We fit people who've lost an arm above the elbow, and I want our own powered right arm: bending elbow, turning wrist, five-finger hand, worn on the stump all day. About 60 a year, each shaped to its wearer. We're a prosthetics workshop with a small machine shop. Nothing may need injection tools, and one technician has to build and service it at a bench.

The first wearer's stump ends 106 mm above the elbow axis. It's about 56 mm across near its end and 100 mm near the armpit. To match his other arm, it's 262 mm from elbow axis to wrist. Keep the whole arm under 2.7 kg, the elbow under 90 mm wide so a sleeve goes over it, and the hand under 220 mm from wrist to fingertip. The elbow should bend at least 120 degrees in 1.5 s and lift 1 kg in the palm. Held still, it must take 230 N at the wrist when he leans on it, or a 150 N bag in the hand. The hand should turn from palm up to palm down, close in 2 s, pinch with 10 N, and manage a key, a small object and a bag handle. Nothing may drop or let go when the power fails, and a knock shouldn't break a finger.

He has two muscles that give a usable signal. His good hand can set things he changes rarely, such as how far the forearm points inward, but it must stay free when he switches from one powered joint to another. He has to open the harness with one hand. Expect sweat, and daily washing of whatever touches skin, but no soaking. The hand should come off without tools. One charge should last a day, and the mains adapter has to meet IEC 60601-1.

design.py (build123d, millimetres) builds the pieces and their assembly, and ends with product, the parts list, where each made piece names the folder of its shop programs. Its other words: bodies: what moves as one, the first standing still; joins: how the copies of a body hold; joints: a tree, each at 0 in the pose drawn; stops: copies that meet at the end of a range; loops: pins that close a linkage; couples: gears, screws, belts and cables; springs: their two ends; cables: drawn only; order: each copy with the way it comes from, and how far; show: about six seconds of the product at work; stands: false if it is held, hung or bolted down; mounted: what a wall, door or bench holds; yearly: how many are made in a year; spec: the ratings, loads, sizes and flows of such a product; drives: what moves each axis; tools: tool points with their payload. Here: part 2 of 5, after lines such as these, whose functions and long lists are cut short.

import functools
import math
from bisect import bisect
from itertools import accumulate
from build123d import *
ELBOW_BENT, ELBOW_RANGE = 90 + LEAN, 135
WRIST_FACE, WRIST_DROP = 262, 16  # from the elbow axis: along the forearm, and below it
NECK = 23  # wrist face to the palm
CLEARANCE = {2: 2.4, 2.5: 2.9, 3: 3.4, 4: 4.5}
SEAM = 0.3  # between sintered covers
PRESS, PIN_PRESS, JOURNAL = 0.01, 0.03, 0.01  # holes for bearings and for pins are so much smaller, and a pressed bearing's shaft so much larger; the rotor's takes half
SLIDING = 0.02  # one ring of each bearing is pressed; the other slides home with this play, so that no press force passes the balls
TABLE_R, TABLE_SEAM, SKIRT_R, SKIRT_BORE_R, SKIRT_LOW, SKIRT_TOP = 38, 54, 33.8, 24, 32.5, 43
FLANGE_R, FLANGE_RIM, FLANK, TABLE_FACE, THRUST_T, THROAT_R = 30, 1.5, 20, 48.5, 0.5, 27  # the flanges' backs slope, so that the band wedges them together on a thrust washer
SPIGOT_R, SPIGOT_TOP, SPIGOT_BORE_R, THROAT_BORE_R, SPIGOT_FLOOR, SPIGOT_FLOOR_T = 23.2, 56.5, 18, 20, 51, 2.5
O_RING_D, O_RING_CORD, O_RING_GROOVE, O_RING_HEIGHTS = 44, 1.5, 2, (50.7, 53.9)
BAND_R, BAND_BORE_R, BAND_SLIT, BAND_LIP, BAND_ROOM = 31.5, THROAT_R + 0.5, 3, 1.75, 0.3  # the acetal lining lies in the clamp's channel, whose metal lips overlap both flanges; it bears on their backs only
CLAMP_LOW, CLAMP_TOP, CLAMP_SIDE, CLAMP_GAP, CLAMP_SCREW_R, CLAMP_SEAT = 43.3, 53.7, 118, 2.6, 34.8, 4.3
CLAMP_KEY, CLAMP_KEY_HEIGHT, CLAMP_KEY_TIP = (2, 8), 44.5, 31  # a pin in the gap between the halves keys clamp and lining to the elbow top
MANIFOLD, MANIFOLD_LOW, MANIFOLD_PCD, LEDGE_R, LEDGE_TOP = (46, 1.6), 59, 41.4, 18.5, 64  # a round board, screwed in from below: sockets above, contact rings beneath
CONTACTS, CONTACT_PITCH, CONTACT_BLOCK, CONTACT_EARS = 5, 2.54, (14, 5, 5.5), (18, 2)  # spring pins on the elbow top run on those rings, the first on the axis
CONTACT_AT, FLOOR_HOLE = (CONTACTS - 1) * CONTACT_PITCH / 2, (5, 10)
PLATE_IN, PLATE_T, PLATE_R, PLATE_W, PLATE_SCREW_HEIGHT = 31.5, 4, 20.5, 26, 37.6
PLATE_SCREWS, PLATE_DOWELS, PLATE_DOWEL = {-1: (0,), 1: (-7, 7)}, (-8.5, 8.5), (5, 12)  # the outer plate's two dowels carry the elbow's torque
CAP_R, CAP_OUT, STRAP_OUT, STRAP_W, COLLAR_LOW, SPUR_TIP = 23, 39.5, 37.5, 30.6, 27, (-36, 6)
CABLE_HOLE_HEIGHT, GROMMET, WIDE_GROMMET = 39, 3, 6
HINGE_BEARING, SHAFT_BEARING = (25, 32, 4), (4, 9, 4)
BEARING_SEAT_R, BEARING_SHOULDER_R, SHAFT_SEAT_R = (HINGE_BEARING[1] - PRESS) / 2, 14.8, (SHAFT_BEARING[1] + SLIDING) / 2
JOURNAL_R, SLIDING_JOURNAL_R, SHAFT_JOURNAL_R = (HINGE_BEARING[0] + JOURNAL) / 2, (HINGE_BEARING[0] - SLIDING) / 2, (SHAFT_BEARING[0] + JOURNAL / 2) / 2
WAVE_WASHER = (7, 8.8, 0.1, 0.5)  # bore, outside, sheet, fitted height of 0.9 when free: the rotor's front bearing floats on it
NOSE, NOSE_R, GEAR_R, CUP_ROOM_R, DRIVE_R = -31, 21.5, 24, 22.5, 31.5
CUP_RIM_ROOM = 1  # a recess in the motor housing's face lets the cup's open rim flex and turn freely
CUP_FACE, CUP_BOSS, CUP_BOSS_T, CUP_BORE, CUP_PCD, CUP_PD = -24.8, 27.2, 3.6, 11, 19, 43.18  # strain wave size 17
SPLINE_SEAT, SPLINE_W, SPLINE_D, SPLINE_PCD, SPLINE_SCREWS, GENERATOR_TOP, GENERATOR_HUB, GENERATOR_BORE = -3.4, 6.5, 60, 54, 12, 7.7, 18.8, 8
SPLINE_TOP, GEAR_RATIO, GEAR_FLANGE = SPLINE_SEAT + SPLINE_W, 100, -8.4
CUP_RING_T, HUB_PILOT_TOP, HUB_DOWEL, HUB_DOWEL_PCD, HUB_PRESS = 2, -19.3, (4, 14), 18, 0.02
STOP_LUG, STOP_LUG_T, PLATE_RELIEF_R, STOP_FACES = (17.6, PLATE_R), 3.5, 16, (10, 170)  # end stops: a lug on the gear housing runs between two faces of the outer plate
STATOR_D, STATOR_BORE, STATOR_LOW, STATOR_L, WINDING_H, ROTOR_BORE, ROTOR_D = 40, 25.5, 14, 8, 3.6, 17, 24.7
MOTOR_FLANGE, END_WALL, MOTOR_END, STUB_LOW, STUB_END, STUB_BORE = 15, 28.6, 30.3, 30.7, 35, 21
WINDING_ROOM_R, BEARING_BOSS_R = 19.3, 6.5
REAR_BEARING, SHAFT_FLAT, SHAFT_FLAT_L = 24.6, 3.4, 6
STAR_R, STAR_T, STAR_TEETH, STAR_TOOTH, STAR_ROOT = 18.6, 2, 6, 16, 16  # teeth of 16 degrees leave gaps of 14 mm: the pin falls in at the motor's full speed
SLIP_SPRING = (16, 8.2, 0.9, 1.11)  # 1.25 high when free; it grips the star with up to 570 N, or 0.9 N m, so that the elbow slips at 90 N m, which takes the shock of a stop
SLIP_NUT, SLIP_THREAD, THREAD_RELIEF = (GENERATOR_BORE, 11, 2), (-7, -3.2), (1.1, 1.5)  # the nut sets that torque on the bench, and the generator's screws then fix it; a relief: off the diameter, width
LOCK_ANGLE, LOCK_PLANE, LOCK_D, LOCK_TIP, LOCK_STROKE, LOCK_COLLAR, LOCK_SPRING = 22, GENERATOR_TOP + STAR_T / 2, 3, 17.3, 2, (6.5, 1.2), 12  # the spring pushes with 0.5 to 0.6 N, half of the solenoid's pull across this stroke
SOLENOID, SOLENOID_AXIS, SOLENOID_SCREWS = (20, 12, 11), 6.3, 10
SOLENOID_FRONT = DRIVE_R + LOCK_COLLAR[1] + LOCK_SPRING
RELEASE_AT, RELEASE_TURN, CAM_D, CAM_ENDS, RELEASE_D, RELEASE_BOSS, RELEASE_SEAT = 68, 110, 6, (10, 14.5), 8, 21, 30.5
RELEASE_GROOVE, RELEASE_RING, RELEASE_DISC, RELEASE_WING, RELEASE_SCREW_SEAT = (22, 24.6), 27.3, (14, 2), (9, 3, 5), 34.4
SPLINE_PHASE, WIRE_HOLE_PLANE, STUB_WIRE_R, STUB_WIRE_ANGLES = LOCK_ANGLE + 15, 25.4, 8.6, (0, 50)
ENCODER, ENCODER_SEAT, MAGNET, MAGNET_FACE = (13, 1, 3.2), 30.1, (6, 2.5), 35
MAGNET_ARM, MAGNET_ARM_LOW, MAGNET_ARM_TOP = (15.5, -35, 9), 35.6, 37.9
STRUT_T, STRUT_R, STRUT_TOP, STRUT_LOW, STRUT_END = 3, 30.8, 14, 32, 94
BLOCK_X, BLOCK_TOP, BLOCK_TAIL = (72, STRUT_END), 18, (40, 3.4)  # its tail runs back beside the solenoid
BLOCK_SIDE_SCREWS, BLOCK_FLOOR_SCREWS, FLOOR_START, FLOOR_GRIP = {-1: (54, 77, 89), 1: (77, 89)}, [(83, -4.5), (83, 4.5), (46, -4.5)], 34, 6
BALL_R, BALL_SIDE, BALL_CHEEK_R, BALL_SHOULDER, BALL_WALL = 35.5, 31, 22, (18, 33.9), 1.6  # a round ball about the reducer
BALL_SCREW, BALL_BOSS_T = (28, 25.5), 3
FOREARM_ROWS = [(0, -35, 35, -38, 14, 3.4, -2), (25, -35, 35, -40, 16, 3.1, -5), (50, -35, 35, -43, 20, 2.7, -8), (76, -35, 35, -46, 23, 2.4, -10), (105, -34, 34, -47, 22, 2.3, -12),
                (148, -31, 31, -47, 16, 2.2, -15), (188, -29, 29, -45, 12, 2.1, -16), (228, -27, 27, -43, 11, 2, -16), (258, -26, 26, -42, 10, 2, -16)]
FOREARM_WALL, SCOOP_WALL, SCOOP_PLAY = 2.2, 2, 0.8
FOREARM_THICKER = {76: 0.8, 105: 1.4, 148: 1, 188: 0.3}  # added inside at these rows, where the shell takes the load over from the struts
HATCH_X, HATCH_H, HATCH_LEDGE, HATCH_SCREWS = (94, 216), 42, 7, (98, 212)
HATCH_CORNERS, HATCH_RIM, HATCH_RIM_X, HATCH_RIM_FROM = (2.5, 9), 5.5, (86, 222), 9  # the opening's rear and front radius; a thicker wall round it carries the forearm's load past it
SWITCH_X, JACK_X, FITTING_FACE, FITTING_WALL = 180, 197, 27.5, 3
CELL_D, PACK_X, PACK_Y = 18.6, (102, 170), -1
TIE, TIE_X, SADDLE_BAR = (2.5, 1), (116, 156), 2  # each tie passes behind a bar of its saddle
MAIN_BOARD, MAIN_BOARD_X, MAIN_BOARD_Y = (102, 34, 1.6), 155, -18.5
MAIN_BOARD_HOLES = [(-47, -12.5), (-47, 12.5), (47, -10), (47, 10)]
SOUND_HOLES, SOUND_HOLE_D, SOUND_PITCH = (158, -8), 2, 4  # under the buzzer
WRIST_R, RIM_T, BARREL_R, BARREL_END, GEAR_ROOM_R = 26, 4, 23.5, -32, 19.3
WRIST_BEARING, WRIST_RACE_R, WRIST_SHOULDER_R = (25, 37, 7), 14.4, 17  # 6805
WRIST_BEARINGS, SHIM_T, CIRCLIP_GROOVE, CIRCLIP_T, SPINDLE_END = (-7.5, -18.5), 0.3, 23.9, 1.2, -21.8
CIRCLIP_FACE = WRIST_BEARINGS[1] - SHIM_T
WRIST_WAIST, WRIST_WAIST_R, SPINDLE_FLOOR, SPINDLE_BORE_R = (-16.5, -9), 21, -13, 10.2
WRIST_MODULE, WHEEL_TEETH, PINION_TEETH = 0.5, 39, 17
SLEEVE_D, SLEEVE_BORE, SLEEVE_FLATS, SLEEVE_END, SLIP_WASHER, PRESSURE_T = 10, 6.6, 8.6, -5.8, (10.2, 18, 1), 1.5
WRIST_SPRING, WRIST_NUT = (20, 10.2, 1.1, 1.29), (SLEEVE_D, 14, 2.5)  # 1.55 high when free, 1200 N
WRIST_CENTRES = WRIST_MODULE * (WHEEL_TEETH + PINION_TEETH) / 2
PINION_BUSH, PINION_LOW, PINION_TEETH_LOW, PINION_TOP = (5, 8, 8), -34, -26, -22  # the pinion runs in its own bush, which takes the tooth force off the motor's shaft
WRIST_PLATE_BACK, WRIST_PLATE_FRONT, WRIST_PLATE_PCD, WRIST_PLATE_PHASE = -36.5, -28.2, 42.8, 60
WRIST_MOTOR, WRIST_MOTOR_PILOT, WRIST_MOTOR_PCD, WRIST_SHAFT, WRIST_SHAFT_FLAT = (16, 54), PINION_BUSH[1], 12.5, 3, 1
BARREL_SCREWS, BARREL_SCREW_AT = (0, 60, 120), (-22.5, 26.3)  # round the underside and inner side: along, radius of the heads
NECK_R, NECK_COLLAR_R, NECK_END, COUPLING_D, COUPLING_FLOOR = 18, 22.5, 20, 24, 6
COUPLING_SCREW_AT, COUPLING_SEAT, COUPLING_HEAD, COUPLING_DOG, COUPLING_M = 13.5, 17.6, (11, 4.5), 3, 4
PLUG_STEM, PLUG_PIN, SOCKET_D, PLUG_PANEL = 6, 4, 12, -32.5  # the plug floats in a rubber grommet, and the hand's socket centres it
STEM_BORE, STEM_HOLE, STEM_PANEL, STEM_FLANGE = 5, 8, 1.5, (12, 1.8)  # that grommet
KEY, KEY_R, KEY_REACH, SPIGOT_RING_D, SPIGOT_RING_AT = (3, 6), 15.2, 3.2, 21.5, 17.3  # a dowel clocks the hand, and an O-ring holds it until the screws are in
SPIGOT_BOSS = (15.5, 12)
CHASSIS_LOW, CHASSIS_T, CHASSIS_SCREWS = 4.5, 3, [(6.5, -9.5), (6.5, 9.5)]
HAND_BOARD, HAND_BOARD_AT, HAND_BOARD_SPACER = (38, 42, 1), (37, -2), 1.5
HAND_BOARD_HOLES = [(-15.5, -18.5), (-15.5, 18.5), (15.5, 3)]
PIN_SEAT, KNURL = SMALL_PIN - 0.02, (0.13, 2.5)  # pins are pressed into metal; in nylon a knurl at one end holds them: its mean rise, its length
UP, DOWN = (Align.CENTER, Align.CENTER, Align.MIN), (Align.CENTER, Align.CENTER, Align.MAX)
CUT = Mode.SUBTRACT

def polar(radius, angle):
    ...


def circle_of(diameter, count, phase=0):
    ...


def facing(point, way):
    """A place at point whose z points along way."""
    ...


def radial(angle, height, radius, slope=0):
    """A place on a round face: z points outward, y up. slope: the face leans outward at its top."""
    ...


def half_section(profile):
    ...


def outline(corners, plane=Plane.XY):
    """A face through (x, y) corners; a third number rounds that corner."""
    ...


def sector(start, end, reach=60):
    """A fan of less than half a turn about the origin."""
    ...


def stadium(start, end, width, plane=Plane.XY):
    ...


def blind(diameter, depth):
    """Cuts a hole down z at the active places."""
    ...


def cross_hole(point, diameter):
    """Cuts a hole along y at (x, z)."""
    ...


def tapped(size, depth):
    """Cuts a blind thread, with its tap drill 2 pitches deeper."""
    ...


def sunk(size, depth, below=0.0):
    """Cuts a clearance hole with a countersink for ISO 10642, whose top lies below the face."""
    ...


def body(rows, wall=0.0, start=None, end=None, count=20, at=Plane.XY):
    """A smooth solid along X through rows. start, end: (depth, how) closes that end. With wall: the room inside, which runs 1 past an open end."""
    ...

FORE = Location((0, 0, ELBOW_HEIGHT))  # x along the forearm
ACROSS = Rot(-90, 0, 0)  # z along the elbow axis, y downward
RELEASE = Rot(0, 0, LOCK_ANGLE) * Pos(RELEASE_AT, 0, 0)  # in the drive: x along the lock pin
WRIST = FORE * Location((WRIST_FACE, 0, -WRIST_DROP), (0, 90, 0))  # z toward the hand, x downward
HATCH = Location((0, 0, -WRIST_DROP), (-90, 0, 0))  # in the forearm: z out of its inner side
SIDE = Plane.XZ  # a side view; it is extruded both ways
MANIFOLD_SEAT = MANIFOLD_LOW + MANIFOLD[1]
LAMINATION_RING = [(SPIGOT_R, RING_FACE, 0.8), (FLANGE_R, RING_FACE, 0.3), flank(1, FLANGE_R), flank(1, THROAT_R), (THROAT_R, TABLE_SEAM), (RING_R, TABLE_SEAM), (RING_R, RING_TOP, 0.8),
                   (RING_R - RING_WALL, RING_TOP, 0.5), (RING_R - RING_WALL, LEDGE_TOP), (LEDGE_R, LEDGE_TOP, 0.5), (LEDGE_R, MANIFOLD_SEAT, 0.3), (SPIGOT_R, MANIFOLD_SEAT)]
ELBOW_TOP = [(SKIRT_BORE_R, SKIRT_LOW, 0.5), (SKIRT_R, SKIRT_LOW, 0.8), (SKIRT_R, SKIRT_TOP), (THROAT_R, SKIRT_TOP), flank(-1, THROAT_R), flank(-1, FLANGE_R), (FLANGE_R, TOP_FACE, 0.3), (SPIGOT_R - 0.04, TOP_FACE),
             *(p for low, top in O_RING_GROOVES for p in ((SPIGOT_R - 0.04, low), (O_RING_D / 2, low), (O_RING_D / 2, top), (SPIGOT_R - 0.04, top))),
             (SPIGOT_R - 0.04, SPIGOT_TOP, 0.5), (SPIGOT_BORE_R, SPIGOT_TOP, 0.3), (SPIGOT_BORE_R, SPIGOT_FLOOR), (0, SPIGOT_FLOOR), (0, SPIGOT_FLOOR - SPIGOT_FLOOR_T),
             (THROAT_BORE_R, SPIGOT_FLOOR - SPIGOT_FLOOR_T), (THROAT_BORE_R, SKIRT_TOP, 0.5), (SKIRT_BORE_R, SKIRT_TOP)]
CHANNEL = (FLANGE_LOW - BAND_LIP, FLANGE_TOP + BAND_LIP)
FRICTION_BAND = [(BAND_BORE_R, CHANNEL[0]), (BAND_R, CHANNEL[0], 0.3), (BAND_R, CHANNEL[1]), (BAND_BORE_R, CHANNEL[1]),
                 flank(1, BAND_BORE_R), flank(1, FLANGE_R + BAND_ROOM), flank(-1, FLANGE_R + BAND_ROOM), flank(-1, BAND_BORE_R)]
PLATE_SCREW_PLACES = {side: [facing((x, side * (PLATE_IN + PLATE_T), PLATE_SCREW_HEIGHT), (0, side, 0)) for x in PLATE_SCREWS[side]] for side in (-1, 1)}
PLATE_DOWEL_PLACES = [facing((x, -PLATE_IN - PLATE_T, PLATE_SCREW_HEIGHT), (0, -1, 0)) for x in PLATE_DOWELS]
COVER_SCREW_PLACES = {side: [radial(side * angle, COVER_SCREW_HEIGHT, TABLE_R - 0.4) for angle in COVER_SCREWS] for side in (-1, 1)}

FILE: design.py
CLAMP_SCREW, CLAMP_KEY_PLACE = facing((CLAMP_SCREW_R, CLAMP_SEAT, TABLE_FACE), (0, 1, 0)), radial(CLAMP_SIDE, CLAMP_KEY_HEIGHT, CLAMP_KEY_TIP)
MANIFOLD_HOLES, CONTACT_HOLES = circle_of(MANIFOLD_PCD, 3), [(CONTACT_AT + side * CONTACT_EARS[0] / 2, 0) for side in (-1, 1)]


def make_lamination_ring():
    with BuildPart() as ring:
        revolve(half_section(LAMINATION_RING))
        with Locations([(*p, LEDGE_TOP) for p in MANIFOLD_HOLES]):
            blind(2, LEDGE_TOP - MANIFOLD_SEAT)
    return ring.part


def make_elbow_top():
    with BuildPart() as top:
        revolve(half_section(ELBOW_TOP))
        with Locations([(0, side * (PLATE_IN + 5), SKIRT_TOP) for side in (-1, 1)]):
            Box(40, 10, 12, align=DOWN, mode=CUT)  # seats of the side plates
        with Locations(PLATE_SCREW_PLACES[-1] + PLATE_SCREW_PLACES[1]):
            blind(4, 15)
        with Locations(PLATE_DOWEL_PLACES):
            blind(PLATE_DOWEL[0] + 0.02, 16)
        with Locations(COVER_SCREW_PLACES[-1] + COVER_SCREW_PLACES[1]):
            blind(3, 15)
        with Locations(radial(90, CABLE_HOLE_HEIGHT, PLATE_IN)):
            blind(GROMMET, 10)
        with Locations(CLAMP_KEY_PLACE):
            blind(PIN_SEAT, 12)
        for size, places in ((2, CONTACT_HOLES), (GROMMET, [FLOOR_HOLE])):
            with Locations([(*p, SPIGOT_FLOOR) for p in places]):
                blind(size, SPIGOT_FLOOR_T)
    return top.part


def washer(bore, outside, thickness):
    with BuildPart() as ring:
        with BuildSketch():
            Circle(outside / 2)
            Circle(bore / 2, mode=CUT)
        extrude(amount=thickness)
    return ring.part


def make_thrust_washer():
    return washer(2 * SPIGOT_R + 0.4, 2 * FLANGE_R - 0.6, THRUST_T)


def make_friction_band():
    with BuildPart() as band:  # a thin slit channel that springs over both flanges
        revolve(half_section(FRICTION_BAND))
        with Locations((BAND_R, 0, TABLE_FACE)):
            Box(12, BAND_SLIT, 14, mode=CUT)
    return band.part


def make_clamp_band():
    with BuildPart() as half:  # two of these close round the flanges, each with a screw that goes into the other
        with BuildSketch(Plane.XY.offset(CLAMP_LOW)):
            Circle(TABLE_R)
            Circle(BAND_BORE_R, mode=CUT)
            with Locations((0, CLAMP_GAP / 2)):
                Rectangle(3 * TABLE_R, 2 * TABLE_R, align=(Align.CENTER, Align.MAX), mode=CUT)
        extrude(amount=CLAMP_TOP - CLAMP_LOW)
        with Locations((0, 0, CHANNEL[1])):
            blind(2 * BAND_R, CHANNEL[1] - CHANNEL[0])
        with Locations(CLAMP_SCREW):
            Cylinder(3.25, 20, align=UP, mode=CUT)
            blind(CLEARANCE[3], CLAMP_SEAT)
        with Locations(facing((-CLAMP_SCREW_R, CLAMP_GAP / 2, TABLE_FACE), (0, -1, 0))):
            tapped(3, 6.5)
    return half.part


def make_manifold():
    with BuildPart() as manifold:
        with BuildSketch():
            Circle(MANIFOLD[0] / 2)
            with Locations(MANIFOLD_HOLES):
                Circle(CLEARANCE[2] / 2, mode=CUT)
        extrude(amount=MANIFOLD[1])
    return manifold.part


def side_plate_outline():
    with BuildSketch() as plan:
        Circle(PLATE_R)
        Rectangle(PLATE_W, SKIRT_TOP, align=(Align.CENTER, Align.MAX))
        fillet(plan.vertices().filter_by(lambda v: -PLATE_R < v.Y < -1), 6)
        fillet(plan.vertices().filter_by(lambda v: v.Y < -PLATE_R - 15), 2)
    return plan.sketch


PLATE_HOLES, PLATE_DOWEL_HOLES = {side: [(x, -PLATE_SCREW_HEIGHT) for x in PLATE_SCREWS[side]] for side in (-1, 1)}, [(x, -PLATE_SCREW_HEIGHT) for x in PLATE_DOWELS]
HUB_SCREWS, HUB_DOWELS, CUP_SCREWS = circle_of(CUP_PCD, 3, 30), circle_of(HUB_DOWEL_PCD, 3, 90), circle_of(CUP_PCD, 6)
PLATE_BOSS_R, CABLE_SLOT = 13.5, ((0, -CABLE_HOLE_HEIGHT + 0.5), (0, -20), 3.2)
LEAD_PLUG, LEAD_PLUG_HEIGHT, PLUG_POCKET_DEPTH = (7, 9.5, 3), 27, 3.2  # the electrodes' signal lead parts here, under the inner cover


def make_outer_plate():
    with BuildPart() as plate:
        with BuildSketch(Plane.XY.offset(-PLATE_IN)) as plan:
            add(side_plate_outline())
            add(sector(*STOP_FACES) - Circle(PLATE_RELIEF_R, mode=Mode.PRIVATE), mode=CUT)  # way of the stop lug
            fillet(plan.vertices().filter_by(lambda v: math.hypot(v.X, v.Y) < PLATE_RELIEF_R + 0.1), 1.6)
        extrude(amount=-PLATE_T)
        with Locations((0, 0, NOSE)):
            Cylinder(PLATE_BOSS_R, 1, align=DOWN)  # bears on the hub and the bearing's inner ring
        with Locations([facing((*p, -PLATE_IN - PLATE_T), (0, 0, -1)) for p in PLATE_HOLES[-1]]):
            sunk(4, 6)
        with Locations([facing((*p, -PLATE_IN - PLATE_T), (0, 0, -1)) for p in HUB_SCREWS]):
            sunk(3, 6)
        with Locations(HUB_DOWELS):
            Hole((HUB_DOWEL[0] + SLIDING) / 2, 40)
        with Locations(PLATE_DOWEL_HOLES):
            Hole((PLATE_DOWEL[0] - PIN_PRESS) / 2, 40)
    return plate.part


def plug_pocket():
    with BuildSketch(Plane.XY.offset(PLATE_IN + PLATE_T)) as pocket:
        with Locations((0, -LEAD_PLUG_HEIGHT)):
            RectangleRounded(LEAD_PLUG[0] + 1, LEAD_PLUG[1] + 1.5, 1.5)
    return pocket.sketch


def magnet_arm():
    length, angle, width = MAGNET_ARM
    return stadium((0, 0), polar(length, angle), width, Plane.XY.offset(PLATE_IN + PLATE_T))


def make_inner_plate():
    with BuildPart() as plate:
        extrude(Plane.XY.offset(PLATE_IN) * side_plate_outline(), PLATE_T)
        extrude(magnet_arm(), MAGNET_ARM_TOP - PLATE_IN - PLATE_T)
        for size, floor in ((HINGE_BEARING[1] + SLIDING, STUB_LOW + HINGE_BEARING[2]), (2 * BEARING_SHOULDER_R, MAGNET_ARM_LOW), (MAGNET[0] + 2 * SLIDING, MAGNET_FACE + MAGNET[1])):
            with Locations((0, 0, floor)):
                blind(size, floor - PLATE_IN)
        with Locations([(*p, PLATE_IN + PLATE_T) for p in PLATE_HOLES[1]]):
            sunk(4, 6)
        extrude(stadium(*CABLE_SLOT), 40, mode=CUT)
        extrude(plug_pocket(), -PLUG_POCKET_DEPTH, mode=CUT)
    return plate.part


def ball_section(grow):
    """Half of the elbow ball's section, grown by that much: x the radius, y along the axis."""
    y, r = BALL_SHOULDER
    with BuildSketch(Plane.XZ) as sketch:
        with BuildLine():
            crown = ThreePointArc((r + grow, -y), (BALL_R + grow, 0), (r + grow, y))
            for side in (-1, 1):
                TangentArc((r + grow, side * y), (BALL_CHEEK_R + 0.3 * grow, side * (BALL_SIDE + grow)), tangent=(crown % (side > 0)) * side)
            Polyline((BALL_CHEEK_R + 0.3 * grow, BALL_SIDE + grow), (0, BALL_SIDE + grow), (0, -BALL_SIDE - grow), (BALL_CHEEK_R + 0.3 * grow, -BALL_SIDE - grow))
        make_face()
    return sketch.sketch


@functools.cache
def ball(grow=0.0):
    with BuildPart() as solid:
        revolve(ball_section(grow))
    return solid.part


def elbow_cover(side):
    across = Plane((0, 0, 0), x_dir=(1, 0, 0), z_dir=(0, side, 0))
    with BuildPart() as cover:
        with Locations((0, 0, COLLAR_LOW)):
            Cylinder(TABLE_R, SKIRT_TOP - COLLAR_LOW, align=UP)
        fillet(cover.edges().sort_by(Axis.Z)[0], 3.5)
        with Locations((0, side * SEAM / 2, 0)):
            Box(90, 50, 100, align=(Align.CENTER, Align.MAX if side > 0 else Align.MIN, Align.CENTER), mode=CUT)
        extrude(outline([(-STRAP_W / 2, side * PLATE_IN), (STRAP_W / 2, side * PLATE_IN), (STRAP_W / 2, side * STRAP_OUT, 2.5), (-STRAP_W / 2, side * STRAP_OUT, 2.5)]), SKIRT_TOP, dir=(0, 0, 1))
        with BuildPart() as cap:
            with BuildSketch(across.offset(PLATE_IN)):
                Circle(CAP_R)
            extrude(amount=CAP_OUT - PLATE_IN)
            fillet(cap.edges().sort_by(Axis.Y)[-1 if side > 0 else 0], 2)
        extrude(outline([(-CAP_R + 1, 0), (*SPUR_TIP, 0.7), (-CAP_R + 6, 13)], SIDE.offset(-side * PLATE_IN)), 4.5, dir=(0, side, 0))  # spur behind the cap
        add(ACROSS * ball(0.5), mode=CUT)
        with Locations((0, 0, SKIRT_LOW - SEAM)):
            Cylinder(SKIRT_R + 0.2, 20, align=UP, mode=CUT)
        with BuildSketch(SIDE):
            Circle(PLATE_R + SEAM)
            Rectangle(PLATE_W + 2 * SEAM, SKIRT_TOP + 1, align=(Align.CENTER, Align.MIN))
            with Locations((0, 17)):
                Trapezoid(PLATE_W + 3, 5, 70)
        extrude(amount=PLATE_IN + PLATE_T + 0.2, dir=(0, side, 0), mode=CUT)
        with BuildSketch(across.offset(PLATE_IN)):
            Circle(PLATE_R)
        extrude(amount=CAP_OUT - PLATE_IN - 1.4, mode=CUT)
        with Locations(COVER_SCREW_PLACES[side]):
            sunk(3, 6)
    return cover.part


def make_outer_cover():
    return elbow_cover(-1)


def make_inner_cover():
    return elbow_cover(1)


# ================================================================ elbow drive: each piece lies where it sits along the axis
SPLINE_HOLES = circle_of(SPLINE_PCD, SPLINE_SCREWS, SPLINE_PHASE)
STRUT_SCREW_HOLES = SPLINE_HOLES[::3]
SOLENOID_HOLES = [polar(SOLENOID_FRONT + SOLENOID[0] / 2 + k * SOLENOID_SCREWS / 2, LOCK_ANGLE) for k in (-1, 1)]
BLOCK_HOLES = {side: [(x, (BLOCK_TOP + STRUT_LOW) / 2) for x in row] for side, row in BLOCK_SIDE_SCREWS.items()}
STUB_WIRE_HOLES = [polar(STUB_WIRE_R, angle) for angle in STUB_WIRE_ANGLES]
INNER_RING_R, ENCODER_POCKET = 13.5, ENCODER[0] + 0.1

STOP_LUG_ENDS = (STOP_FACES[0] + ELBOW_RANGE - 90, STOP_FACES[1] - 90)  # round the drive from the forearm's length; they meet their faces when the arm is bent and straight
GEAR_HOUSING = [(BEARING_SEAT_R, NOSE, 0.3), *((r, z) for r, ends in zip(STOP_LUG, ((NOSE, NOSE - STOP_LUG_T), (NOSE - STOP_LUG_T, NOSE))) for z in ends),
                (NOSE_R, NOSE, 0.5), (NOSE_R, -28), (GEAR_R, -28, 1), (GEAR_R, GEAR_FLANGE), (DRIVE_R, GEAR_FLANGE, 0.4), (DRIVE_R, SPLINE_SEAT + 3, 0.3),
                (SPLINE_D / 2 + 0.01, SPLINE_SEAT + 3, 0.3), (SPLINE_D / 2 + 0.01, SPLINE_SEAT), (CUP_ROOM_R, SPLINE_SEAT, 0.4), (CUP_ROOM_R, CUP_FACE - 1, 1.5), (BEARING_SHOULDER_R, CUP_FACE - 1),
                (BEARING_SHOULDER_R, NOSE + HINGE_BEARING[2]), (BEARING_SEAT_R, NOSE + HINGE_BEARING[2])]
MOTOR_HOUSING = [(SPLINE_D / 2 + 0.01, SPLINE_TOP - 3, 0.3), (DRIVE_R, SPLINE_TOP - 3, 0.3), (DRIVE_R, MOTOR_FLANGE, 0.4), (NOSE_R + 0.5, MOTOR_FLANGE), (NOSE_R + 0.5, 27), (NOSE_R, 27.5), (NOSE_R, MOTOR_END, 0.5),
                 (INNER_RING_R, MOTOR_END), (INNER_RING_R, STUB_LOW), (JOURNAL_R, STUB_LOW), (JOURNAL_R, STUB_END, 0.3), (STUB_BORE / 2, STUB_END, 0.3), (STUB_BORE / 2, STUB_LOW),
                 (ENCODER_POCKET / 2, STUB_LOW), (ENCODER_POCKET / 2, ENCODER_SEAT), (3.5, ENCODER_SEAT), (3.5, END_WALL), (SHAFT_SEAT_R, END_WALL), (SHAFT_SEAT_R, REAR_BEARING, 0.3), (BEARING_BOSS_R, REAR_BEARING), (BEARING_BOSS_R, END_WALL), (WINDING_ROOM_R, END_WALL),
                 (WINDING_ROOM_R, STATOR_LOW + STATOR_L), (STATOR_D / 2 + 0.025, STATOR_LOW + STATOR_L), (STATOR_D / 2 + 0.025, SPLINE_TOP + CUP_RIM_ROOM, 0.5),
                 (CUP_ROOM_R, SPLINE_TOP + CUP_RIM_ROOM), (CUP_ROOM_R, SPLINE_TOP, 0.3), (SPLINE_D / 2 + 0.01, SPLINE_TOP)]
FRONT_BEARING = HUB_PILOT_TOP - SHAFT_BEARING[2]
HUB = [(3.5, NOSE), (SLIDING_JOURNAL_R, NOSE, 0.3), (SLIDING_JOURNAL_R, NOSE + HINGE_BEARING[2]), (INNER_RING_R, NOSE + HINGE_BEARING[2]), (INNER_RING_R, CUP_FACE, 0.2), (CUP_BORE / 2 - 0.01, CUP_FACE),
       (CUP_BORE / 2 - 0.01, HUB_PILOT_TOP, 0.3), (SHAFT_SEAT_R, HUB_PILOT_TOP, 0.2), (SHAFT_SEAT_R, FRONT_BEARING - WAVE_WASHER[3]), (3.5, FRONT_BEARING - WAVE_WASHER[3])]
ROTOR_LOW, ROTOR_TOP = STATOR_LOW - 2, STATOR_LOW + STATOR_L + 2
SLIP_SHOULDER, SLIP_RELIEF = GENERATOR_TOP + STAR_T + SLIP_SPRING[3], (SLIP_THREAD[1], SLIP_THREAD[1] + THREAD_RELIEF[1])
ROTOR_SHAFT = [(0, FRONT_BEARING), (SHAFT_JOURNAL_R, FRONT_BEARING, 0.3), (SHAFT_JOURNAL_R, HUB_PILOT_TOP), (2.75, HUB_PILOT_TOP), (2.75, SLIP_THREAD[0] - 1.25), (GENERATOR_BORE / 2 - 0.01, SLIP_THREAD[0]),
               (GENERATOR_BORE / 2 - 0.01, SLIP_RELIEF[0]), *(((GENERATOR_BORE - THREAD_RELIEF[0]) / 2, z) for z in SLIP_RELIEF), (GENERATOR_BORE / 2 - 0.01, SLIP_RELIEF[1]),
               (GENERATOR_BORE / 2 - 0.01, SLIP_SHOULDER), (9.5, SLIP_SHOULDER, 0.3), (9.5, ROTOR_LOW), (ROTOR_BORE / 2 - 0.015, ROTOR_LOW), (ROTOR_BORE / 2 - 0.015, ROTOR_TOP - 0.5, 0.4),
               (2.75, ROTOR_TOP - 0.5), (2.75, REAR_BEARING), (SHAFT_JOURNAL_R, REAR_BEARING), (SHAFT_JOURNAL_R, END_WALL, 0.3), (0, END_WALL)]
PLUNGER_D, PLUNGER_FRONT, PLUNGER_FORK, PLUNGER_PIN = 4, DRIVE_R + 5, (1.2, 4), (1.5, 4)
PLUNGER_PIN_AT, TONGUE_T, TONGUE_EYE = PLUNGER_FRONT + 2.2, 0.8, 2
TONGUE, TONGUE_EYE_AT = (PLUNGER_FRONT - 0.4, PLUNGER_FRONT + 3.7), PLUNGER_PIN_AT - (TONGUE_EYE - PLUNGER_PIN[0]) / 2
LOCK_PIN = [(0, LOCK_TIP), (LOCK_D / 2 - 0.02, LOCK_TIP, 0.2), (LOCK_D / 2 - 0.02, DRIVE_R), (LOCK_COLLAR[0] / 2, DRIVE_R, 0.2), (LOCK_COLLAR[0] / 2, DRIVE_R + LOCK_COLLAR[1]),
            (PLUNGER_D / 2, DRIVE_R + LOCK_COLLAR[1]), (PLUNGER_D / 2, TONGUE[1], 0.3), (0, TONGUE[1])]


def make_gear_housing():
    with BuildPart() as housing:
        revolve(half_section(GEAR_HOUSING))
        with BuildSketch(Plane.XY.offset(NOSE)):
            Circle(NOSE_R)
            add(sector(*STOP_LUG_ENDS), mode=CUT)
        extrude(amount=-STOP_LUG_T, mode=CUT)  # leaves the stop lug
        with Locations([(*p, SPLINE_SEAT) for p in SPLINE_HOLES]):
            blind(CLEARANCE[3], 6)
    return housing.part

def make_motor_housing():
    with BuildPart() as housing:
        revolve(half_section(MOTOR_HOUSING))
        with Locations([(*p, MOTOR_FLANGE) for p in SPLINE_HOLES]):
            blind(3, MOTOR_FLANGE - SPLINE_TOP)
        with Locations([(*p, STUB_LOW) for p in STUB_WIRE_HOLES]):
            blind(GROMMET, 3)
        with Locations(radial(LOCK_ANGLE, LOCK_PLANE, DRIVE_R + 1)):
            blind(LOCK_D, 14)
        with Locations(radial(LOCK_ANGLE, WIRE_HOLE_PLANE, GEAR_R)):
            blind(WIDE_GROMMET, 7)
    return housing.part


def make_hub():
    with BuildPart() as hub:
        revolve(half_section(HUB))
        with Locations(CUP_SCREWS + HUB_SCREWS):
            Hole(1.5, 40)
        with Locations(HUB_DOWELS):
            Hole((HUB_DOWEL[0] - HUB_PRESS) / 2, 40)
    return hub.part


def make_cup_ring():
    with BuildPart() as ring:
        with BuildSketch():
            Circle(CUP_BOSS / 2)
            Circle(CUP_BORE / 2 + 0.15, mode=CUT)
            with Locations(CUP_SCREWS):
                Circle(CLEARANCE[3] / 2, mode=CUT)
        extrude(amount=CUP_RING_T)
    return ring.part


def make_rotor_shaft():
    with BuildPart() as shaft:
        revolve(half_section(ROTOR_SHAFT))
        with Locations((SHAFT_FLAT, 0, GENERATOR_TOP)):
            Box(3, 10, SHAFT_FLAT_L, align=(Align.MIN, Align.CENTER, Align.MAX), mode=CUT)  # flat for a set screw
    return shaft.part


def make_star_wheel():
    with BuildPart() as star:
        with BuildSketch() as plan:
            with PolarLocations(0, STAR_TEETH, LOCK_ANGLE + 180 / STAR_TEETH):
                add(sector(-STAR_TOOTH / 2, STAR_TOOTH / 2))
            Circle(STAR_R, mode=Mode.INTERSECT)
            Circle(STAR_ROOT)
            fillet(plan.vertices().filter_by(lambda v: math.hypot(v.X, v.Y) < STAR_ROOT + 0.1 and abs(v.Y) > 0.1), 0.5)
            Circle((GENERATOR_BORE + SLIDING) / 2, mode=CUT)
            with PolarLocations(12.5, STAR_TEETH, LOCK_ANGLE):
                Circle(2, mode=CUT)
        extrude(amount=STAR_T)
    return star.part


def make_lock_pin():
    with BuildPart() as pin:
        revolve(half_section(LOCK_PIN))
        with Locations([(0, side * (TONGUE_T + PLUNGER_D) / 2, TONGUE[0]) for side in (-1, 1)]):
            Box(2 * PLUNGER_D, PLUNGER_D, 6, align=UP, mode=CUT)
        cross_hole((0, TONGUE_EYE_AT), TONGUE_EYE)
    return pin.part


LOCK_SPRING_D, LOCK_SPRING_WIRE = 5, 0.3


def coil_spring(outside, wire, length):
    with BuildPart() as spring:
        Cylinder(outside / 2, length, align=UP)
        Hole(outside / 2 - wire)
    return spring.part


def make_lock_spring():
    return coil_spring(LOCK_SPRING_D, LOCK_SPRING_WIRE, LOCK_SPRING)


def make_release_knob():
    r, (low, top), (across, thick), (reach, wide, high) = RELEASE_D / 2, RELEASE_GROOVE, RELEASE_DISC, RELEASE_WING
    ring_low, ring_top = RELEASE_RING - O_RING_GROOVE / 2, RELEASE_RING + O_RING_GROOVE / 2
    with BuildPart() as knob:
        revolve(half_section([(0, CAM_ENDS[0]), (CAM_D / 2, CAM_ENDS[0], 0.3), (CAM_D / 2, RELEASE_BOSS - 0.5), (r, RELEASE_BOSS - 0.5, 0.4), (r, low), (r - 2, low), (r - 2, top), (r, top),
                              (r, ring_low), (CAM_D / 2, ring_low), (CAM_D / 2, ring_top), (r, ring_top), (r, RELEASE_SEAT), (across / 2, RELEASE_SEAT), (across / 2, RELEASE_SEAT + thick, 0.5), (0, RELEASE_SEAT + thick)]))
        with Locations((0, 0, CAM_ENDS[1])):
            Box(CAM_D, 2 * CAM_D, 6, align=(Align.MIN, Align.CENTER, Align.MAX), mode=CUT)
        extrude(outline([(-reach, RELEASE_SEAT), (across / 2, RELEASE_SEAT), (across / 2, RELEASE_SEAT + high, 2), (-reach, RELEASE_SEAT + high, 2)], SIDE), wide / 2, both=True)  # wing, whose long end is the stop
    return knob.part


def strut(bore, holes):
    with BuildPart() as plate:
        with BuildSketch() as plan:
            Circle(STRUT_R)
            add(outline([(0, 0), (24, 0), (32, STRUT_TOP - 2), (44, STRUT_TOP), (STRUT_END, STRUT_TOP, 3), (STRUT_END, STRUT_LOW, 3), (24, STRUT_LOW, 20), (0, STRUT_R - 0.2)]))
            Circle(bore + 0.05, mode=CUT)
            for size, places in holes + [(3, [BALL_SCREW])]:
                with Locations(places):
                    Circle(size / 2, mode=CUT)
        extrude(amount=STRUT_T)
    return plate.part


def make_outer_strut():
    return strut(GEAR_R, [(CLEARANCE[3], SPLINE_HOLES), (CLEARANCE[4], BLOCK_HOLES[-1])])


def make_inner_strut():
    return strut(NOSE_R + 0.5, [(CLEARANCE[3], STRUT_SCREW_HOLES), (CLEARANCE[2], SOLENOID_HOLES), (CLEARANCE[4], BLOCK_HOLES[1]), (CAM_D + 0.5, [polar(RELEASE_AT, LOCK_ANGLE)])])


BLOCK_THREADS = [facing((*p, z), (0, 0, side)) for side, z in ((1, MOTOR_FLANGE), (-1, GEAR_FLANGE)) for p in BLOCK_HOLES[side]]


def make_cross_block():
    (back, front), (tail_end, tail_side) = BLOCK_X, BLOCK_TAIL
    plan = [(tail_end, GEAR_FLANGE, 1), (front, GEAR_FLANGE, 1), (front, MOTOR_FLANGE, 1), (back, MOTOR_FLANGE, 1), (back, tail_side, 3.5), (tail_end, tail_side, 1)]
    with BuildPart() as block:
        extrude(outline(plan, SIDE.offset(-STRUT_LOW)), STRUT_LOW - BLOCK_TOP, dir=(0, -1, 0))
        with Locations(BLOCK_THREADS + [facing((x, STRUT_LOW, z), (0, 1, 0)) for x, z in BLOCK_FLOOR_SCREWS]):
            tapped(4, 8.5)
    return block.part


BALL_SEATS = {-1: GEAR_FLANGE - STRUT_T, 1: MOTOR_FLANGE + STRUT_T}  # the struts' outer faces
BALL_SCREW_PLACES = {side: facing((*BALL_SCREW, BALL_SEATS[side] + side * BALL_BOSS_T), (0, 0, side)) for side in (-1, 1)}


def ball_half(side):
    with BuildPart() as half:
        add(ball())
        add(ball(-BALL_WALL), mode=CUT)
        Hole(NOSE_R + 0.15, 40)
        with Locations((0, 0, side * SEAM / 2)):
            Box(90, 90, 40, align=DOWN if side > 0 else UP, mode=CUT)
        window = outline([(0, 0), polar(60, 13), polar(70, 42), polar(60, 77)], Plane.XY.offset(BALL_SEATS[side] + side * 0.2))
        extrude(window, 25, dir=(0, 0, -side), mode=CUT)  # for the struts and the lock
        with Locations(BALL_SCREW_PLACES[side]):
            Cylinder(4.5, BALL_BOSS_T, align=DOWN)
            Cylinder(3.1, 15, align=UP, mode=CUT)
            blind(CLEARANCE[3], 5)
        if side > 0:
            with Locations(radial(LOCK_ANGLE - 3, WIRE_HOLE_PLANE - 1, BALL_R)):
                blind(6.5, 12)
    return half.part


def make_outer_ball():
    return ball_half(-1)


def make_inner_ball():
    return ball_half(1)


# ================================================================ forearm
@functools.cache
def forearm_skin(wall=0.0):
    return body(FOREARM_ROWS, wall)


def forearm_hollow():
    more = [FOREARM_THICKER.get(row[0], 0) for row in FOREARM_ROWS]
    return body([(x, y0 + t, y1 - t, z0 + t, z1 - t, *form) for (x, y0, y1, z0, z1, *form), t in zip(FOREARM_ROWS, more)], FOREARM_WALL)


def scoop(grow):
    """The room that the upper arm takes in the forearm when the elbow is fully bent."""
    with BuildPart() as room:
        with Locations(Rot(0, ELBOW_RANGE - 90, 0) * Pos(0, 0, COLLAR_LOW - SCOOP_PLAY - grow)):
            Cylinder(TABLE_R + SCOOP_PLAY + 0.6 + grow, 120, align=UP)
        fillet(room.faces().sort_by(Axis.Z)[0].edges(), 4 + grow)
    return room.part


def hatch_room(grow):
    with BuildPart() as room:
        with BuildSketch(Plane(HATCH)):
            with Locations((sum(HATCH_X) / 2, 0)):
                RectangleRounded(HATCH_X[1] - HATCH_X[0] + 2 * grow, HATCH_H + 2 * grow, HATCH_CORNERS[1] + grow)
        extrude(amount=45)
    return room.part


def hatch_opening(grow):
    """The way into the forearm, between the ledges that the hatch lies on."""
    rear, front, half = HATCH_X[0] + HATCH_LEDGE + 1 - grow, HATCH_X[1] - HATCH_LEDGE - 1 + grow, HATCH_H / 2 + 0.2 + grow
    small, large = (radius + grow for radius in HATCH_CORNERS)
    with BuildPart() as opening:
        extrude(outline([(rear, -half, small), (front, -half, large), (front, half, large), (rear, half, small)], Plane(HATCH)), 45)
    return opening.part


HATCH_SEATS = dict(zip(HATCH_SCREWS, (30.5, 24)))  # height of the ledge under each screw
HATCH_SCREW_PLACES = [HATCH * Pos(x, 0, seat + 1.6) for x, seat in HATCH_SEATS.items()]
FITTING_PLACES = [HATCH * Pos(x, 0, FITTING_FACE) for x in (SWITCH_X, JACK_X)]
MAIN_BOARD_PLACE = HATCH * Pos(MAIN_BOARD_X, 0, MAIN_BOARD_Y)
FLOOR_SCREW_PLACES = [facing((*p, -STRUT_LOW - FLOOR_GRIP), (0, 0, -1)) for p in BLOCK_FLOOR_SCREWS]
BARREL_SCREW_PLACES = [radial(angle, *BARREL_SCREW_AT) for angle in BARREL_SCREWS]  # in the wrist
RELEASE_SCREW = ACROSS * facing((polar(RELEASE_AT, LOCK_ANGLE)[0], RELEASE_SCREW_SEAT, sum(RELEASE_GROOVE) / 2), (0, 1, 0))  # its tip stands in the knob's groove
CELLS = [(0, -CELL_D / 2), (0, CELL_D / 2), polar(CELL_D * math.sqrt(3) / 2, 0)]


def release_recess():
    """The knob's seat, whose two flanks stop its wing."""
    reach, wide, _ = RELEASE_WING
    with BuildSketch(Plane.XY.offset(RELEASE_SEAT)) as recess:
        add(sector(180, 180 + RELEASE_TURN))
        with PolarLocations(0, 2, 180, RELEASE_TURN, endpoint=True):
            Rectangle(2 * reach, wide, align=(Align.MIN, Align.CENTER))
        Circle(reach + 0.6, mode=Mode.INTERSECT)
        Circle(RELEASE_DISC[0] / 2 + 0.5)
    return recess.sketch


def make_forearm_shell():
    with BuildPart() as rim:
        with Locations(HATCH * Pos(sum(HATCH_RIM_X) / 2, 0, HATCH_RIM_FROM)):
            Box(HATCH_RIM_X[1] - HATCH_RIM_X[0], 90, 40, align=UP)
        add(forearm_skin(HATCH_RIM), mode=CUT)
    with BuildPart() as room:
        add(forearm_hollow())
        add(rim.part, mode=CUT)
        add(scoop(SCOOP_WALL), mode=CUT)
        with Locations((FLOOR_START, 0, -STRUT_LOW)):
            Box(STRUT_END - FLOOR_START, 80, 20, align=(Align.MIN, Align.CENTER, Align.MAX), mode=CUT)  # solid floor under the struts and the cross block
        with Locations([MAIN_BOARD_PLACE * Pos(*p) for p in MAIN_BOARD_HOLES]):
            Cylinder(3, 20, align=DOWN, mode=CUT)
        for radius, height in ((RELEASE_DISC[0] / 2, RELEASE_BOSS), (RELEASE_WING[0] + 2.5, RELEASE_SEAT - 2)):  # boss of the release knob
            with Locations(ACROSS * RELEASE * Pos(0, 0, height)):
                Cylinder(radius, 20, align=UP, mode=CUT)
        for (x, seat), outward in zip(HATCH_SEATS.items(), (-1, 1)):
            with Locations(HATCH * Pos(x + 3 * outward, 0, seat - 5)):
                Box(HATCH_LEDGE + 6, 10, 15, align=UP, mode=CUT)  # ledges for the hatch
        with Locations(facing((WRIST_FACE + BARREL_END + 2, 0, -WRIST_DROP), (1, 0, 0))):
            Cylinder(40, 40, align=UP, mode=CUT)
    with BuildPart() as shell:
        add(forearm_skin())
        add(room.part, mode=CUT)
        add(scoop(0), mode=CUT)
        add(ACROSS * ball(SEAM), mode=CUT)
        with BuildSketch(SIDE):  # the cap and the side plate's swing
            Circle(CAP_R + SCOOP_PLAY)
            with Locations(Rot(0, 0, 180 - ELBOW_RANGE) * Pos(0, -STRAP_W / 2 - SCOOP_PLAY)):
                Rectangle(60, 70, align=(Align.MIN, Align.MIN))
        extrude(amount=45, both=True, mode=CUT)
        with Locations(facing((WRIST_FACE, 0, -WRIST_DROP), (1, 0, 0))):
            blind(2 * BARREL_R + 0.2, -BARREL_END)
        add(hatch_opening(SEAM), mode=CUT)
        for x, seat in HATCH_SEATS.items():
            add(hatch_room(SEAM) & HATCH * Pos(x, 0, seat) * Box(30, 60, 15, align=UP, mode=Mode.PRIVATE), mode=CUT)
        with Locations(HATCH_SCREW_PLACES):
            blind(1.7, 9)
        with Locations([MAIN_BOARD_PLACE * Pos(*p) for p in MAIN_BOARD_HOLES]):
            blind(1.7, 5.4)
        with Locations(FLOOR_SCREW_PLACES):
            blind(CLEARANCE[4], FLOOR_GRIP + 1)
            Cylinder(4, 12, align=UP, mode=CUT)
        with Locations([FORE.inverse() * WRIST * place for place in BARREL_SCREW_PLACES]):
            sunk(3, 4)
        with Locations(ACROSS * RELEASE * Pos(0, 0, RELEASE_SEAT)):
            blind(RELEASE_D + 0.3, RELEASE_SEAT - RELEASE_BOSS)
            Cone(RELEASE_D / 2, RELEASE_D / 2 + 0.7, 0.7, align=DOWN, mode=CUT)
        extrude(ACROSS * RELEASE * release_recess(), 8, mode=CUT)
        with Locations(RELEASE_SCREW):
            blind(1.7, 7)
            Cylinder(2.4, 10, align=UP, mode=CUT)
        with Locations((*SOUND_HOLES, -38)), GridLocations(SOUND_PITCH, SOUND_PITCH, 4, 2):
            blind(SOUND_HOLE_D, 12)
    return shell.part


def tie_loop(play=0.0):
    """A cable tie's band round the three cells and the saddle's bar."""
    slant = 60 + math.degrees(math.asin(SADDLE_BAR / CELL_D))
    wraps = [(CELLS[0], 0, 180, -slant), (CELLS[2], SADDLE_BAR, -slant, slant), (CELLS[1], 0, slant, 180)]  # centre, room over the cell, from, to
    with BuildPart() as band:
        for radius, mode in ((CELL_D / 2 + TIE[1] + play, Mode.ADD), (CELL_D / 2 - play, CUT)):
            with BuildSketch(Plane.YZ):
                Polygon([tuple(c + p for c, p in zip(centre, polar(radius + over, end))) for centre, over, *ends in wraps for end in ends], align=None)
                for centre, over, *_ in wraps:
                    with Locations(centre):
                        Circle(radius + over)
            extrude(amount=TIE[0] / 2 + play, both=True, mode=mode)
    return band.part


def make_hatch():
    with BuildPart() as room:
        add(forearm_skin(FOREARM_WALL))
        for x in TIE_X:
            with Locations(HATCH * Pos(x, 0, PACK_Y + CELLS[2][0] + 4)):
                Box(8, 20, 35, align=UP, mode=CUT)  # saddles for the battery
        with Locations([place * Pos(0, 0, -FITTING_WALL) for place in FITTING_PLACES]):
            Cylinder(7.2, 10, align=UP, mode=CUT)
        for x, seat in HATCH_SEATS.items():
            with Locations(HATCH * Pos(x, 0, seat)):
                Box(HATCH_LEDGE, 9, 10, align=UP, mode=CUT)
    with BuildPart() as hatch:
        add(forearm_skin())
        add(room.part, mode=CUT)
        add(hatch_room(0), mode=Mode.INTERSECT)
        for x, seat in HATCH_SEATS.items():
            add(HATCH * Pos(x, 0, seat) * Box(30, 60, 20, align=DOWN, mode=Mode.PRIVATE) - hatch_opening(0), mode=CUT)
        with Locations([facing((PACK_X[0], PACK_Y + y, z - WRIST_DROP), (1, 0, 0)) for y, z in CELLS]):
            Cylinder(CELL_D / 2 + 0.15, PACK_X[1] - PACK_X[0], align=UP, mode=CUT)
        add([Pos(x, PACK_Y, -WRIST_DROP) * tie_loop(0.3) for x in TIE_X], mode=CUT)
        with Locations(HATCH_SCREW_PLACES):
            blind(CLEARANCE[2] + 0.1, 3)
            Cylinder(2.4, 6, align=UP, mode=CUT)
        with Locations(FITTING_PLACES):
            blind(8.3, 8)
            Cylinder(5.4, 6, align=UP, mode=CUT)
    return hatch.part


def board(size, holes):
    with BuildPart() as bare:
        with BuildSketch():
            RectangleRounded(*size[:2], 2)
            with Locations(holes):
                Circle(CLEARANCE[2] / 2, mode=CUT)
        extrude(amount=size[2])
    return bare.part


def make_main_board():
    return board(MAIN_BOARD, MAIN_BOARD_HOLES)


def make_hand_board():
    return board(HAND_BOARD, HAND_BOARD_HOLES)


# ================================================================ wrist
WRIST_SEAT_R, WRIST_BEARING_FACE = (WRIST_BEARING[1] - PRESS) / 2, WRIST_BEARINGS[0] + WRIST_BEARING[2]
WRIST_HOUSING = [(GEAR_ROOM_R, BARREL_END, 0.3), (BARREL_R, BARREL_END, 0.5), (BARREL_R, WRIST_WAIST[0]), (WRIST_WAIST_R, WRIST_WAIST[0]), (WRIST_WAIST_R, WRIST_WAIST[1]), (BARREL_R, WRIST_WAIST[1]), (BARREL_R, -RIM_T), (WRIST_R, -RIM_T), (WRIST_R, 0, 1), (WRIST_SEAT_R, 0, 0.4),
                 (WRIST_SEAT_R, WRIST_BEARINGS[0]), (WRIST_SHOULDER_R, WRIST_BEARINGS[0]), (WRIST_SHOULDER_R, WRIST_BEARINGS[1] + WRIST_BEARING[2]), (WRIST_SEAT_R, WRIST_BEARINGS[1] + WRIST_BEARING[2]),
                 (WRIST_SEAT_R, WRIST_BEARINGS[1], 0.3), (GEAR_ROOM_R, WRIST_BEARINGS[1])]
WASHER_SEAT, PRESSURE_LOW = PINION_TOP + SLIP_WASHER[2], SPINDLE_FLOOR + SLIP_WASHER[2]
WRIST_SPINDLE = [(SLEEVE_D / 2, WASHER_SEAT, 0.3), (SLIP_WASHER[1] / 2 + 0.2, WASHER_SEAT), (SLIP_WASHER[1] / 2 + 0.2, SPINDLE_END), (SLIDING_JOURNAL_R, SPINDLE_END, 0.4), (SLIDING_JOURNAL_R, CIRCLIP_FACE - 1.3),
                 (CIRCLIP_GROOVE / 2, CIRCLIP_FACE - 1.3), (CIRCLIP_GROOVE / 2, CIRCLIP_FACE), (SLIDING_JOURNAL_R, CIRCLIP_FACE), (SLIDING_JOURNAL_R, WRIST_BEARING_FACE), (WRIST_RACE_R, WRIST_BEARING_FACE), (WRIST_RACE_R, 0.5),
                 (NECK_COLLAR_R, 0.5, 0.3), (NECK_COLLAR_R, 3), (NECK_R, 6.5), (NECK_R, NECK_END, 0.5), (COUPLING_D / 2, NECK_END, 0.8), (COUPLING_D / 2, COUPLING_FLOOR),
                 (SPINDLE_BORE_R, COUPLING_FLOOR, 0.3), (SPINDLE_BORE_R, SPINDLE_FLOOR), (SLEEVE_D / 2, SPINDLE_FLOOR)]
SLEEVE_R, WHEEL_TIP_R, SLEEVE_RELIEF = SLEEVE_D / 2 - 0.015, WRIST_MODULE * (WHEEL_TEETH + 2) / 2, (PRESSURE_LOW + PRESSURE_T, PRESSURE_LOW + PRESSURE_T + THREAD_RELIEF[0])
WHEEL_BLANK = [(SLEEVE_BORE / 2, PINION_TEETH_LOW), (WHEEL_TIP_R, PINION_TEETH_LOW), (WHEEL_TIP_R, PINION_TOP), (SLEEVE_R, PINION_TOP), (SLEEVE_R, SLEEVE_RELIEF[0]),
               *(((SLEEVE_D - THREAD_RELIEF[0]) / 2, z) for z in SLEEVE_RELIEF), (SLEEVE_R, SLEEVE_RELIEF[1]), (SLEEVE_R, SLEEVE_END, 0.5), (SLEEVE_BORE / 2, SLEEVE_END)]
FLATS_LOW = PRESSURE_LOW - 0.5
PLUG_RECESS = STEM_FLANGE[0] + 1
WRIST_PLATE = [(PLUG_RECESS / 2, WRIST_PLATE_BACK), (BARREL_R - 0.1, WRIST_PLATE_BACK, 0.5), (BARREL_R - 0.1, BARREL_END), (GEAR_ROOM_R - 0.01, BARREL_END), (GEAR_ROOM_R - 0.01, WRIST_PLATE_FRONT, 0.4), (PLUG_RECESS / 2, WRIST_PLATE_FRONT),
               (PLUG_RECESS / 2, PLUG_PANEL), (STEM_HOLE / 2, PLUG_PANEL), (STEM_HOLE / 2, PLUG_PANEL - STEM_PANEL), (PLUG_RECESS / 2, PLUG_PANEL - STEM_PANEL)]
SPIGOT_GROOVE = (SPIGOT_RING_AT - O_RING_GROOVE / 2, SPIGOT_RING_AT + O_RING_GROOVE / 2)
HAND_SPIGOT = [(SOCKET_D / 2 + 0.02, COUPLING_FLOOR + 0.5, 0.4), (COUPLING_D / 2 - 0.03, COUPLING_FLOOR + 0.5, 0.8),
               (COUPLING_D / 2 - 0.03, SPIGOT_GROOVE[0]), (SPIGOT_RING_D / 2, SPIGOT_GROOVE[0]), (SPIGOT_RING_D / 2, SPIGOT_GROOVE[1]), (COUPLING_D / 2 - 0.03, SPIGOT_GROOVE[1]),
               (COUPLING_D / 2 - 0.03, NECK_END), (NECK_R + 1, NECK_END, 0.5), (NECK_R + 1, NECK - 0.2), (SPIGOT_BOSS[0], NECK - 0.2),
               (SPIGOT_BOSS[0], NECK + SPIGOT_BOSS[1], 0.5), (3, NECK + SPIGOT_BOSS[1], 0.4), (3, NECK_END), (SOCKET_D / 2 + 0.02, NECK_END)]
KEY_AT = (-KEY_R, 0, NECK_END)
COUPLING_TIP, COUPLING_THREAD, COUPLING_RELIEF = COUPLING_D / 2 - 3 - COUPLING_SEAT, 5.5, 1.1
COUPLING_SCREW = [(0, COUPLING_TIP), (COUPLING_DOG / 2 - 0.02, COUPLING_TIP, 0.5), (COUPLING_DOG / 2 - 0.02, -COUPLING_THREAD), (COUPLING_M / 2, -COUPLING_THREAD, 0.3), (COUPLING_M / 2, -COUPLING_RELIEF), (COUPLING_DOG / 2, -COUPLING_RELIEF), (COUPLING_DOG / 2, 0), (COUPLING_HEAD[0] / 2, 0, 0.4), (COUPLING_HEAD[0] / 2, COUPLING_HEAD[1], 0.9), (0, COUPLING_HEAD[1])]
COUPLING_PLACES = [radial(angle, COUPLING_SCREW_AT, COUPLING_SEAT) for angle in (90, 270)]
WRIST_PLATE_HOLES = circle_of(WRIST_PLATE_PCD, 3, WRIST_PLATE_PHASE)
WRIST_MOTOR_HOLES = [(WRIST_CENTRES, side * WRIST_MOTOR_PCD / 2) for side in (-1, 1)]
GEAR_BACKLASH, PINION_JOURNAL = 0.05, PINION_BUSH[0] - 0.03
SPIGOT_SCREW_PLACES = [facing((-CHASSIS_LOW, y, NECK + x), (-1, 0, 0)) for x, y in CHASSIS_SCREWS]


def make_wrist_housing():
    with BuildPart() as housing:
        revolve(half_section(WRIST_HOUSING))
        with Locations([facing((*p, BARREL_END), (0, 0, -1)) for p in WRIST_PLATE_HOLES]):
            tapped(2, 4.5)
        with Locations(BARREL_SCREW_PLACES):
            blind(3, 8)
    return housing.part


def make_wrist_plate():
    with BuildPart() as plate:  # its pilot centres it in the housing, and one bore holds both the motor and the pinion's bush
        revolve(half_section(WRIST_PLATE))
        with Locations((WRIST_CENTRES, 0)):
            Hole(WRIST_MOTOR_PILOT / 2, 40)
        with Locations(WRIST_PLATE_HOLES + WRIST_MOTOR_HOLES):
            Hole(1.1, 40)
    return plate.part


def make_wrist_spindle():
    with BuildPart() as spindle:
        revolve(half_section(WRIST_SPINDLE))
        with Locations(COUPLING_PLACES):
            Cylinder(COUPLING_HEAD[0] / 2 + 0.5, 3, align=UP, mode=CUT)
            blind(COUPLING_M, 7)
        with Locations(KEY_AT):
            blind(KEY[0] + 0.1, KEY_REACH + 0.8)
            Cone(KEY[0] / 2, KEY[0] / 2 + 0.45, 0.45, align=DOWN, mode=CUT)
    return spindle.part


def gear_outline(teeth):
    """Involute teeth of 20 degrees, one of them on +x."""
    pitch = WRIST_MODULE * teeth / 2
    base, root, tip = pitch * math.cos(math.radians(20)), pitch - 1.25 * WRIST_MODULE, pitch + WRIST_MODULE
    involute = lambda r: math.sqrt(max(r * r / base ** 2 - 1, 0)) - math.acos(min(base / r, 1))
    half = lambda r: math.degrees((math.pi * WRIST_MODULE / 2 - GEAR_BACKLASH) / (2 * pitch) + involute(pitch) - involute(r))
    flank = [root, (root + tip) / 2, tip]
    with BuildSketch() as sketch:
        with BuildLine():
            for k in range(teeth):
                here, after = 360 * k / teeth, 360 * (k + 1) / teeth
                for side in (-1, 1):
                    ThreePointArc([polar(r, here + side * half(r)) for r in flank])
                ThreePointArc([polar(tip, here + side * half(tip)) for side in (-1, 0, 1)])
                ThreePointArc(polar(root, here + half(root)), polar(root, (here + after) / 2), polar(root, after - half(root)))
        make_face()
    return sketch.sketch


def make_wrist_wheel():
    with BuildPart() as wheel:
        revolve(half_section(WHEEL_BLANK))
        with Locations((0, 0, PINION_TOP)):
            blind(2 * WHEEL_TIP_R + 1, PINION_TOP - PINION_TEETH_LOW)
        extrude(Plane.XY.offset(PINION_TEETH_LOW) * gear_outline(WHEEL_TEETH), PINION_TOP - PINION_TEETH_LOW, dir=(0, 0, 1))
        Hole(SLEEVE_BORE / 2, 40)
        with Locations([(side * (SLEEVE_FLATS / 2 + 1), 0, FLATS_LOW) for side in (-1, 1)]):
            Box(2, SLEEVE_D, 10, align=UP, mode=CUT)  # they key the pressure plate, so that no slip reaches the nut
    return wheel.part


def make_slip_washer():
    return washer(*SLIP_WASHER)


def make_wrist_pressure_plate():
    with BuildPart() as plate:
        with BuildSketch():
            Circle(WRIST_SPRING[0] / 2)
            add(Circle(SLEEVE_D / 2 + 0.1, mode=Mode.PRIVATE) & Rectangle(SLEEVE_FLATS + 0.2, 2 * SLEEVE_D, mode=Mode.PRIVATE), mode=CUT)
        extrude(amount=PRESSURE_T)
    return plate.part


def pinion_bore():
    """A D that fits the motor's shaft."""
    with BuildSketch() as bore:
        Circle(WRIST_SHAFT / 2 + 0.01)
        with Locations((WRIST_SHAFT_FLAT + 0.02, 0)):
            Rectangle(2, 4, align=(Align.MIN, Align.CENTER), mode=CUT)
    return bore.sketch


def make_wrist_pinion():
    with BuildPart() as pinion:
        extrude(Plane.XY.offset(PINION_TEETH_LOW) * gear_outline(PINION_TEETH), PINION_TOP - PINION_TEETH_LOW, dir=(0, 0, 1))
        with Locations((0, 0, PINION_LOW)):
            Cylinder(PINION_JOURNAL / 2, PINION_TEETH_LOW - PINION_LOW, align=UP)
        extrude(pinion_bore(), PINION_LOW, mode=CUT)
    return pinion.part


def make_coupling_screw():
    with BuildPart() as screw:
        revolve(half_section(COUPLING_SCREW))
    return screw.part


def make_hand_spigot():
    with BuildPart() as spigot:
        revolve(half_section(HAND_SPIGOT))
        with Locations((-CHASSIS_LOW, 0, NECK + 0.5)):
            Box(20, 40, 20, align=(Align.MAX, Align.CENTER, Align.MIN), mode=CUT)  # seat of the chassis
        with Locations(SPIGOT_SCREW_PLACES):
            tapped(4, 8.5)
        with Locations([radial(angle, COUPLING_SCREW_AT, COUPLING_D / 2) for angle in (90, 270)]):
            blind(COUPLING_DOG, 3.6)
        with Locations(KEY_AT):
            Hole((KEY[0] - PIN_PRESS) / 2, 4)
    return spigot.part
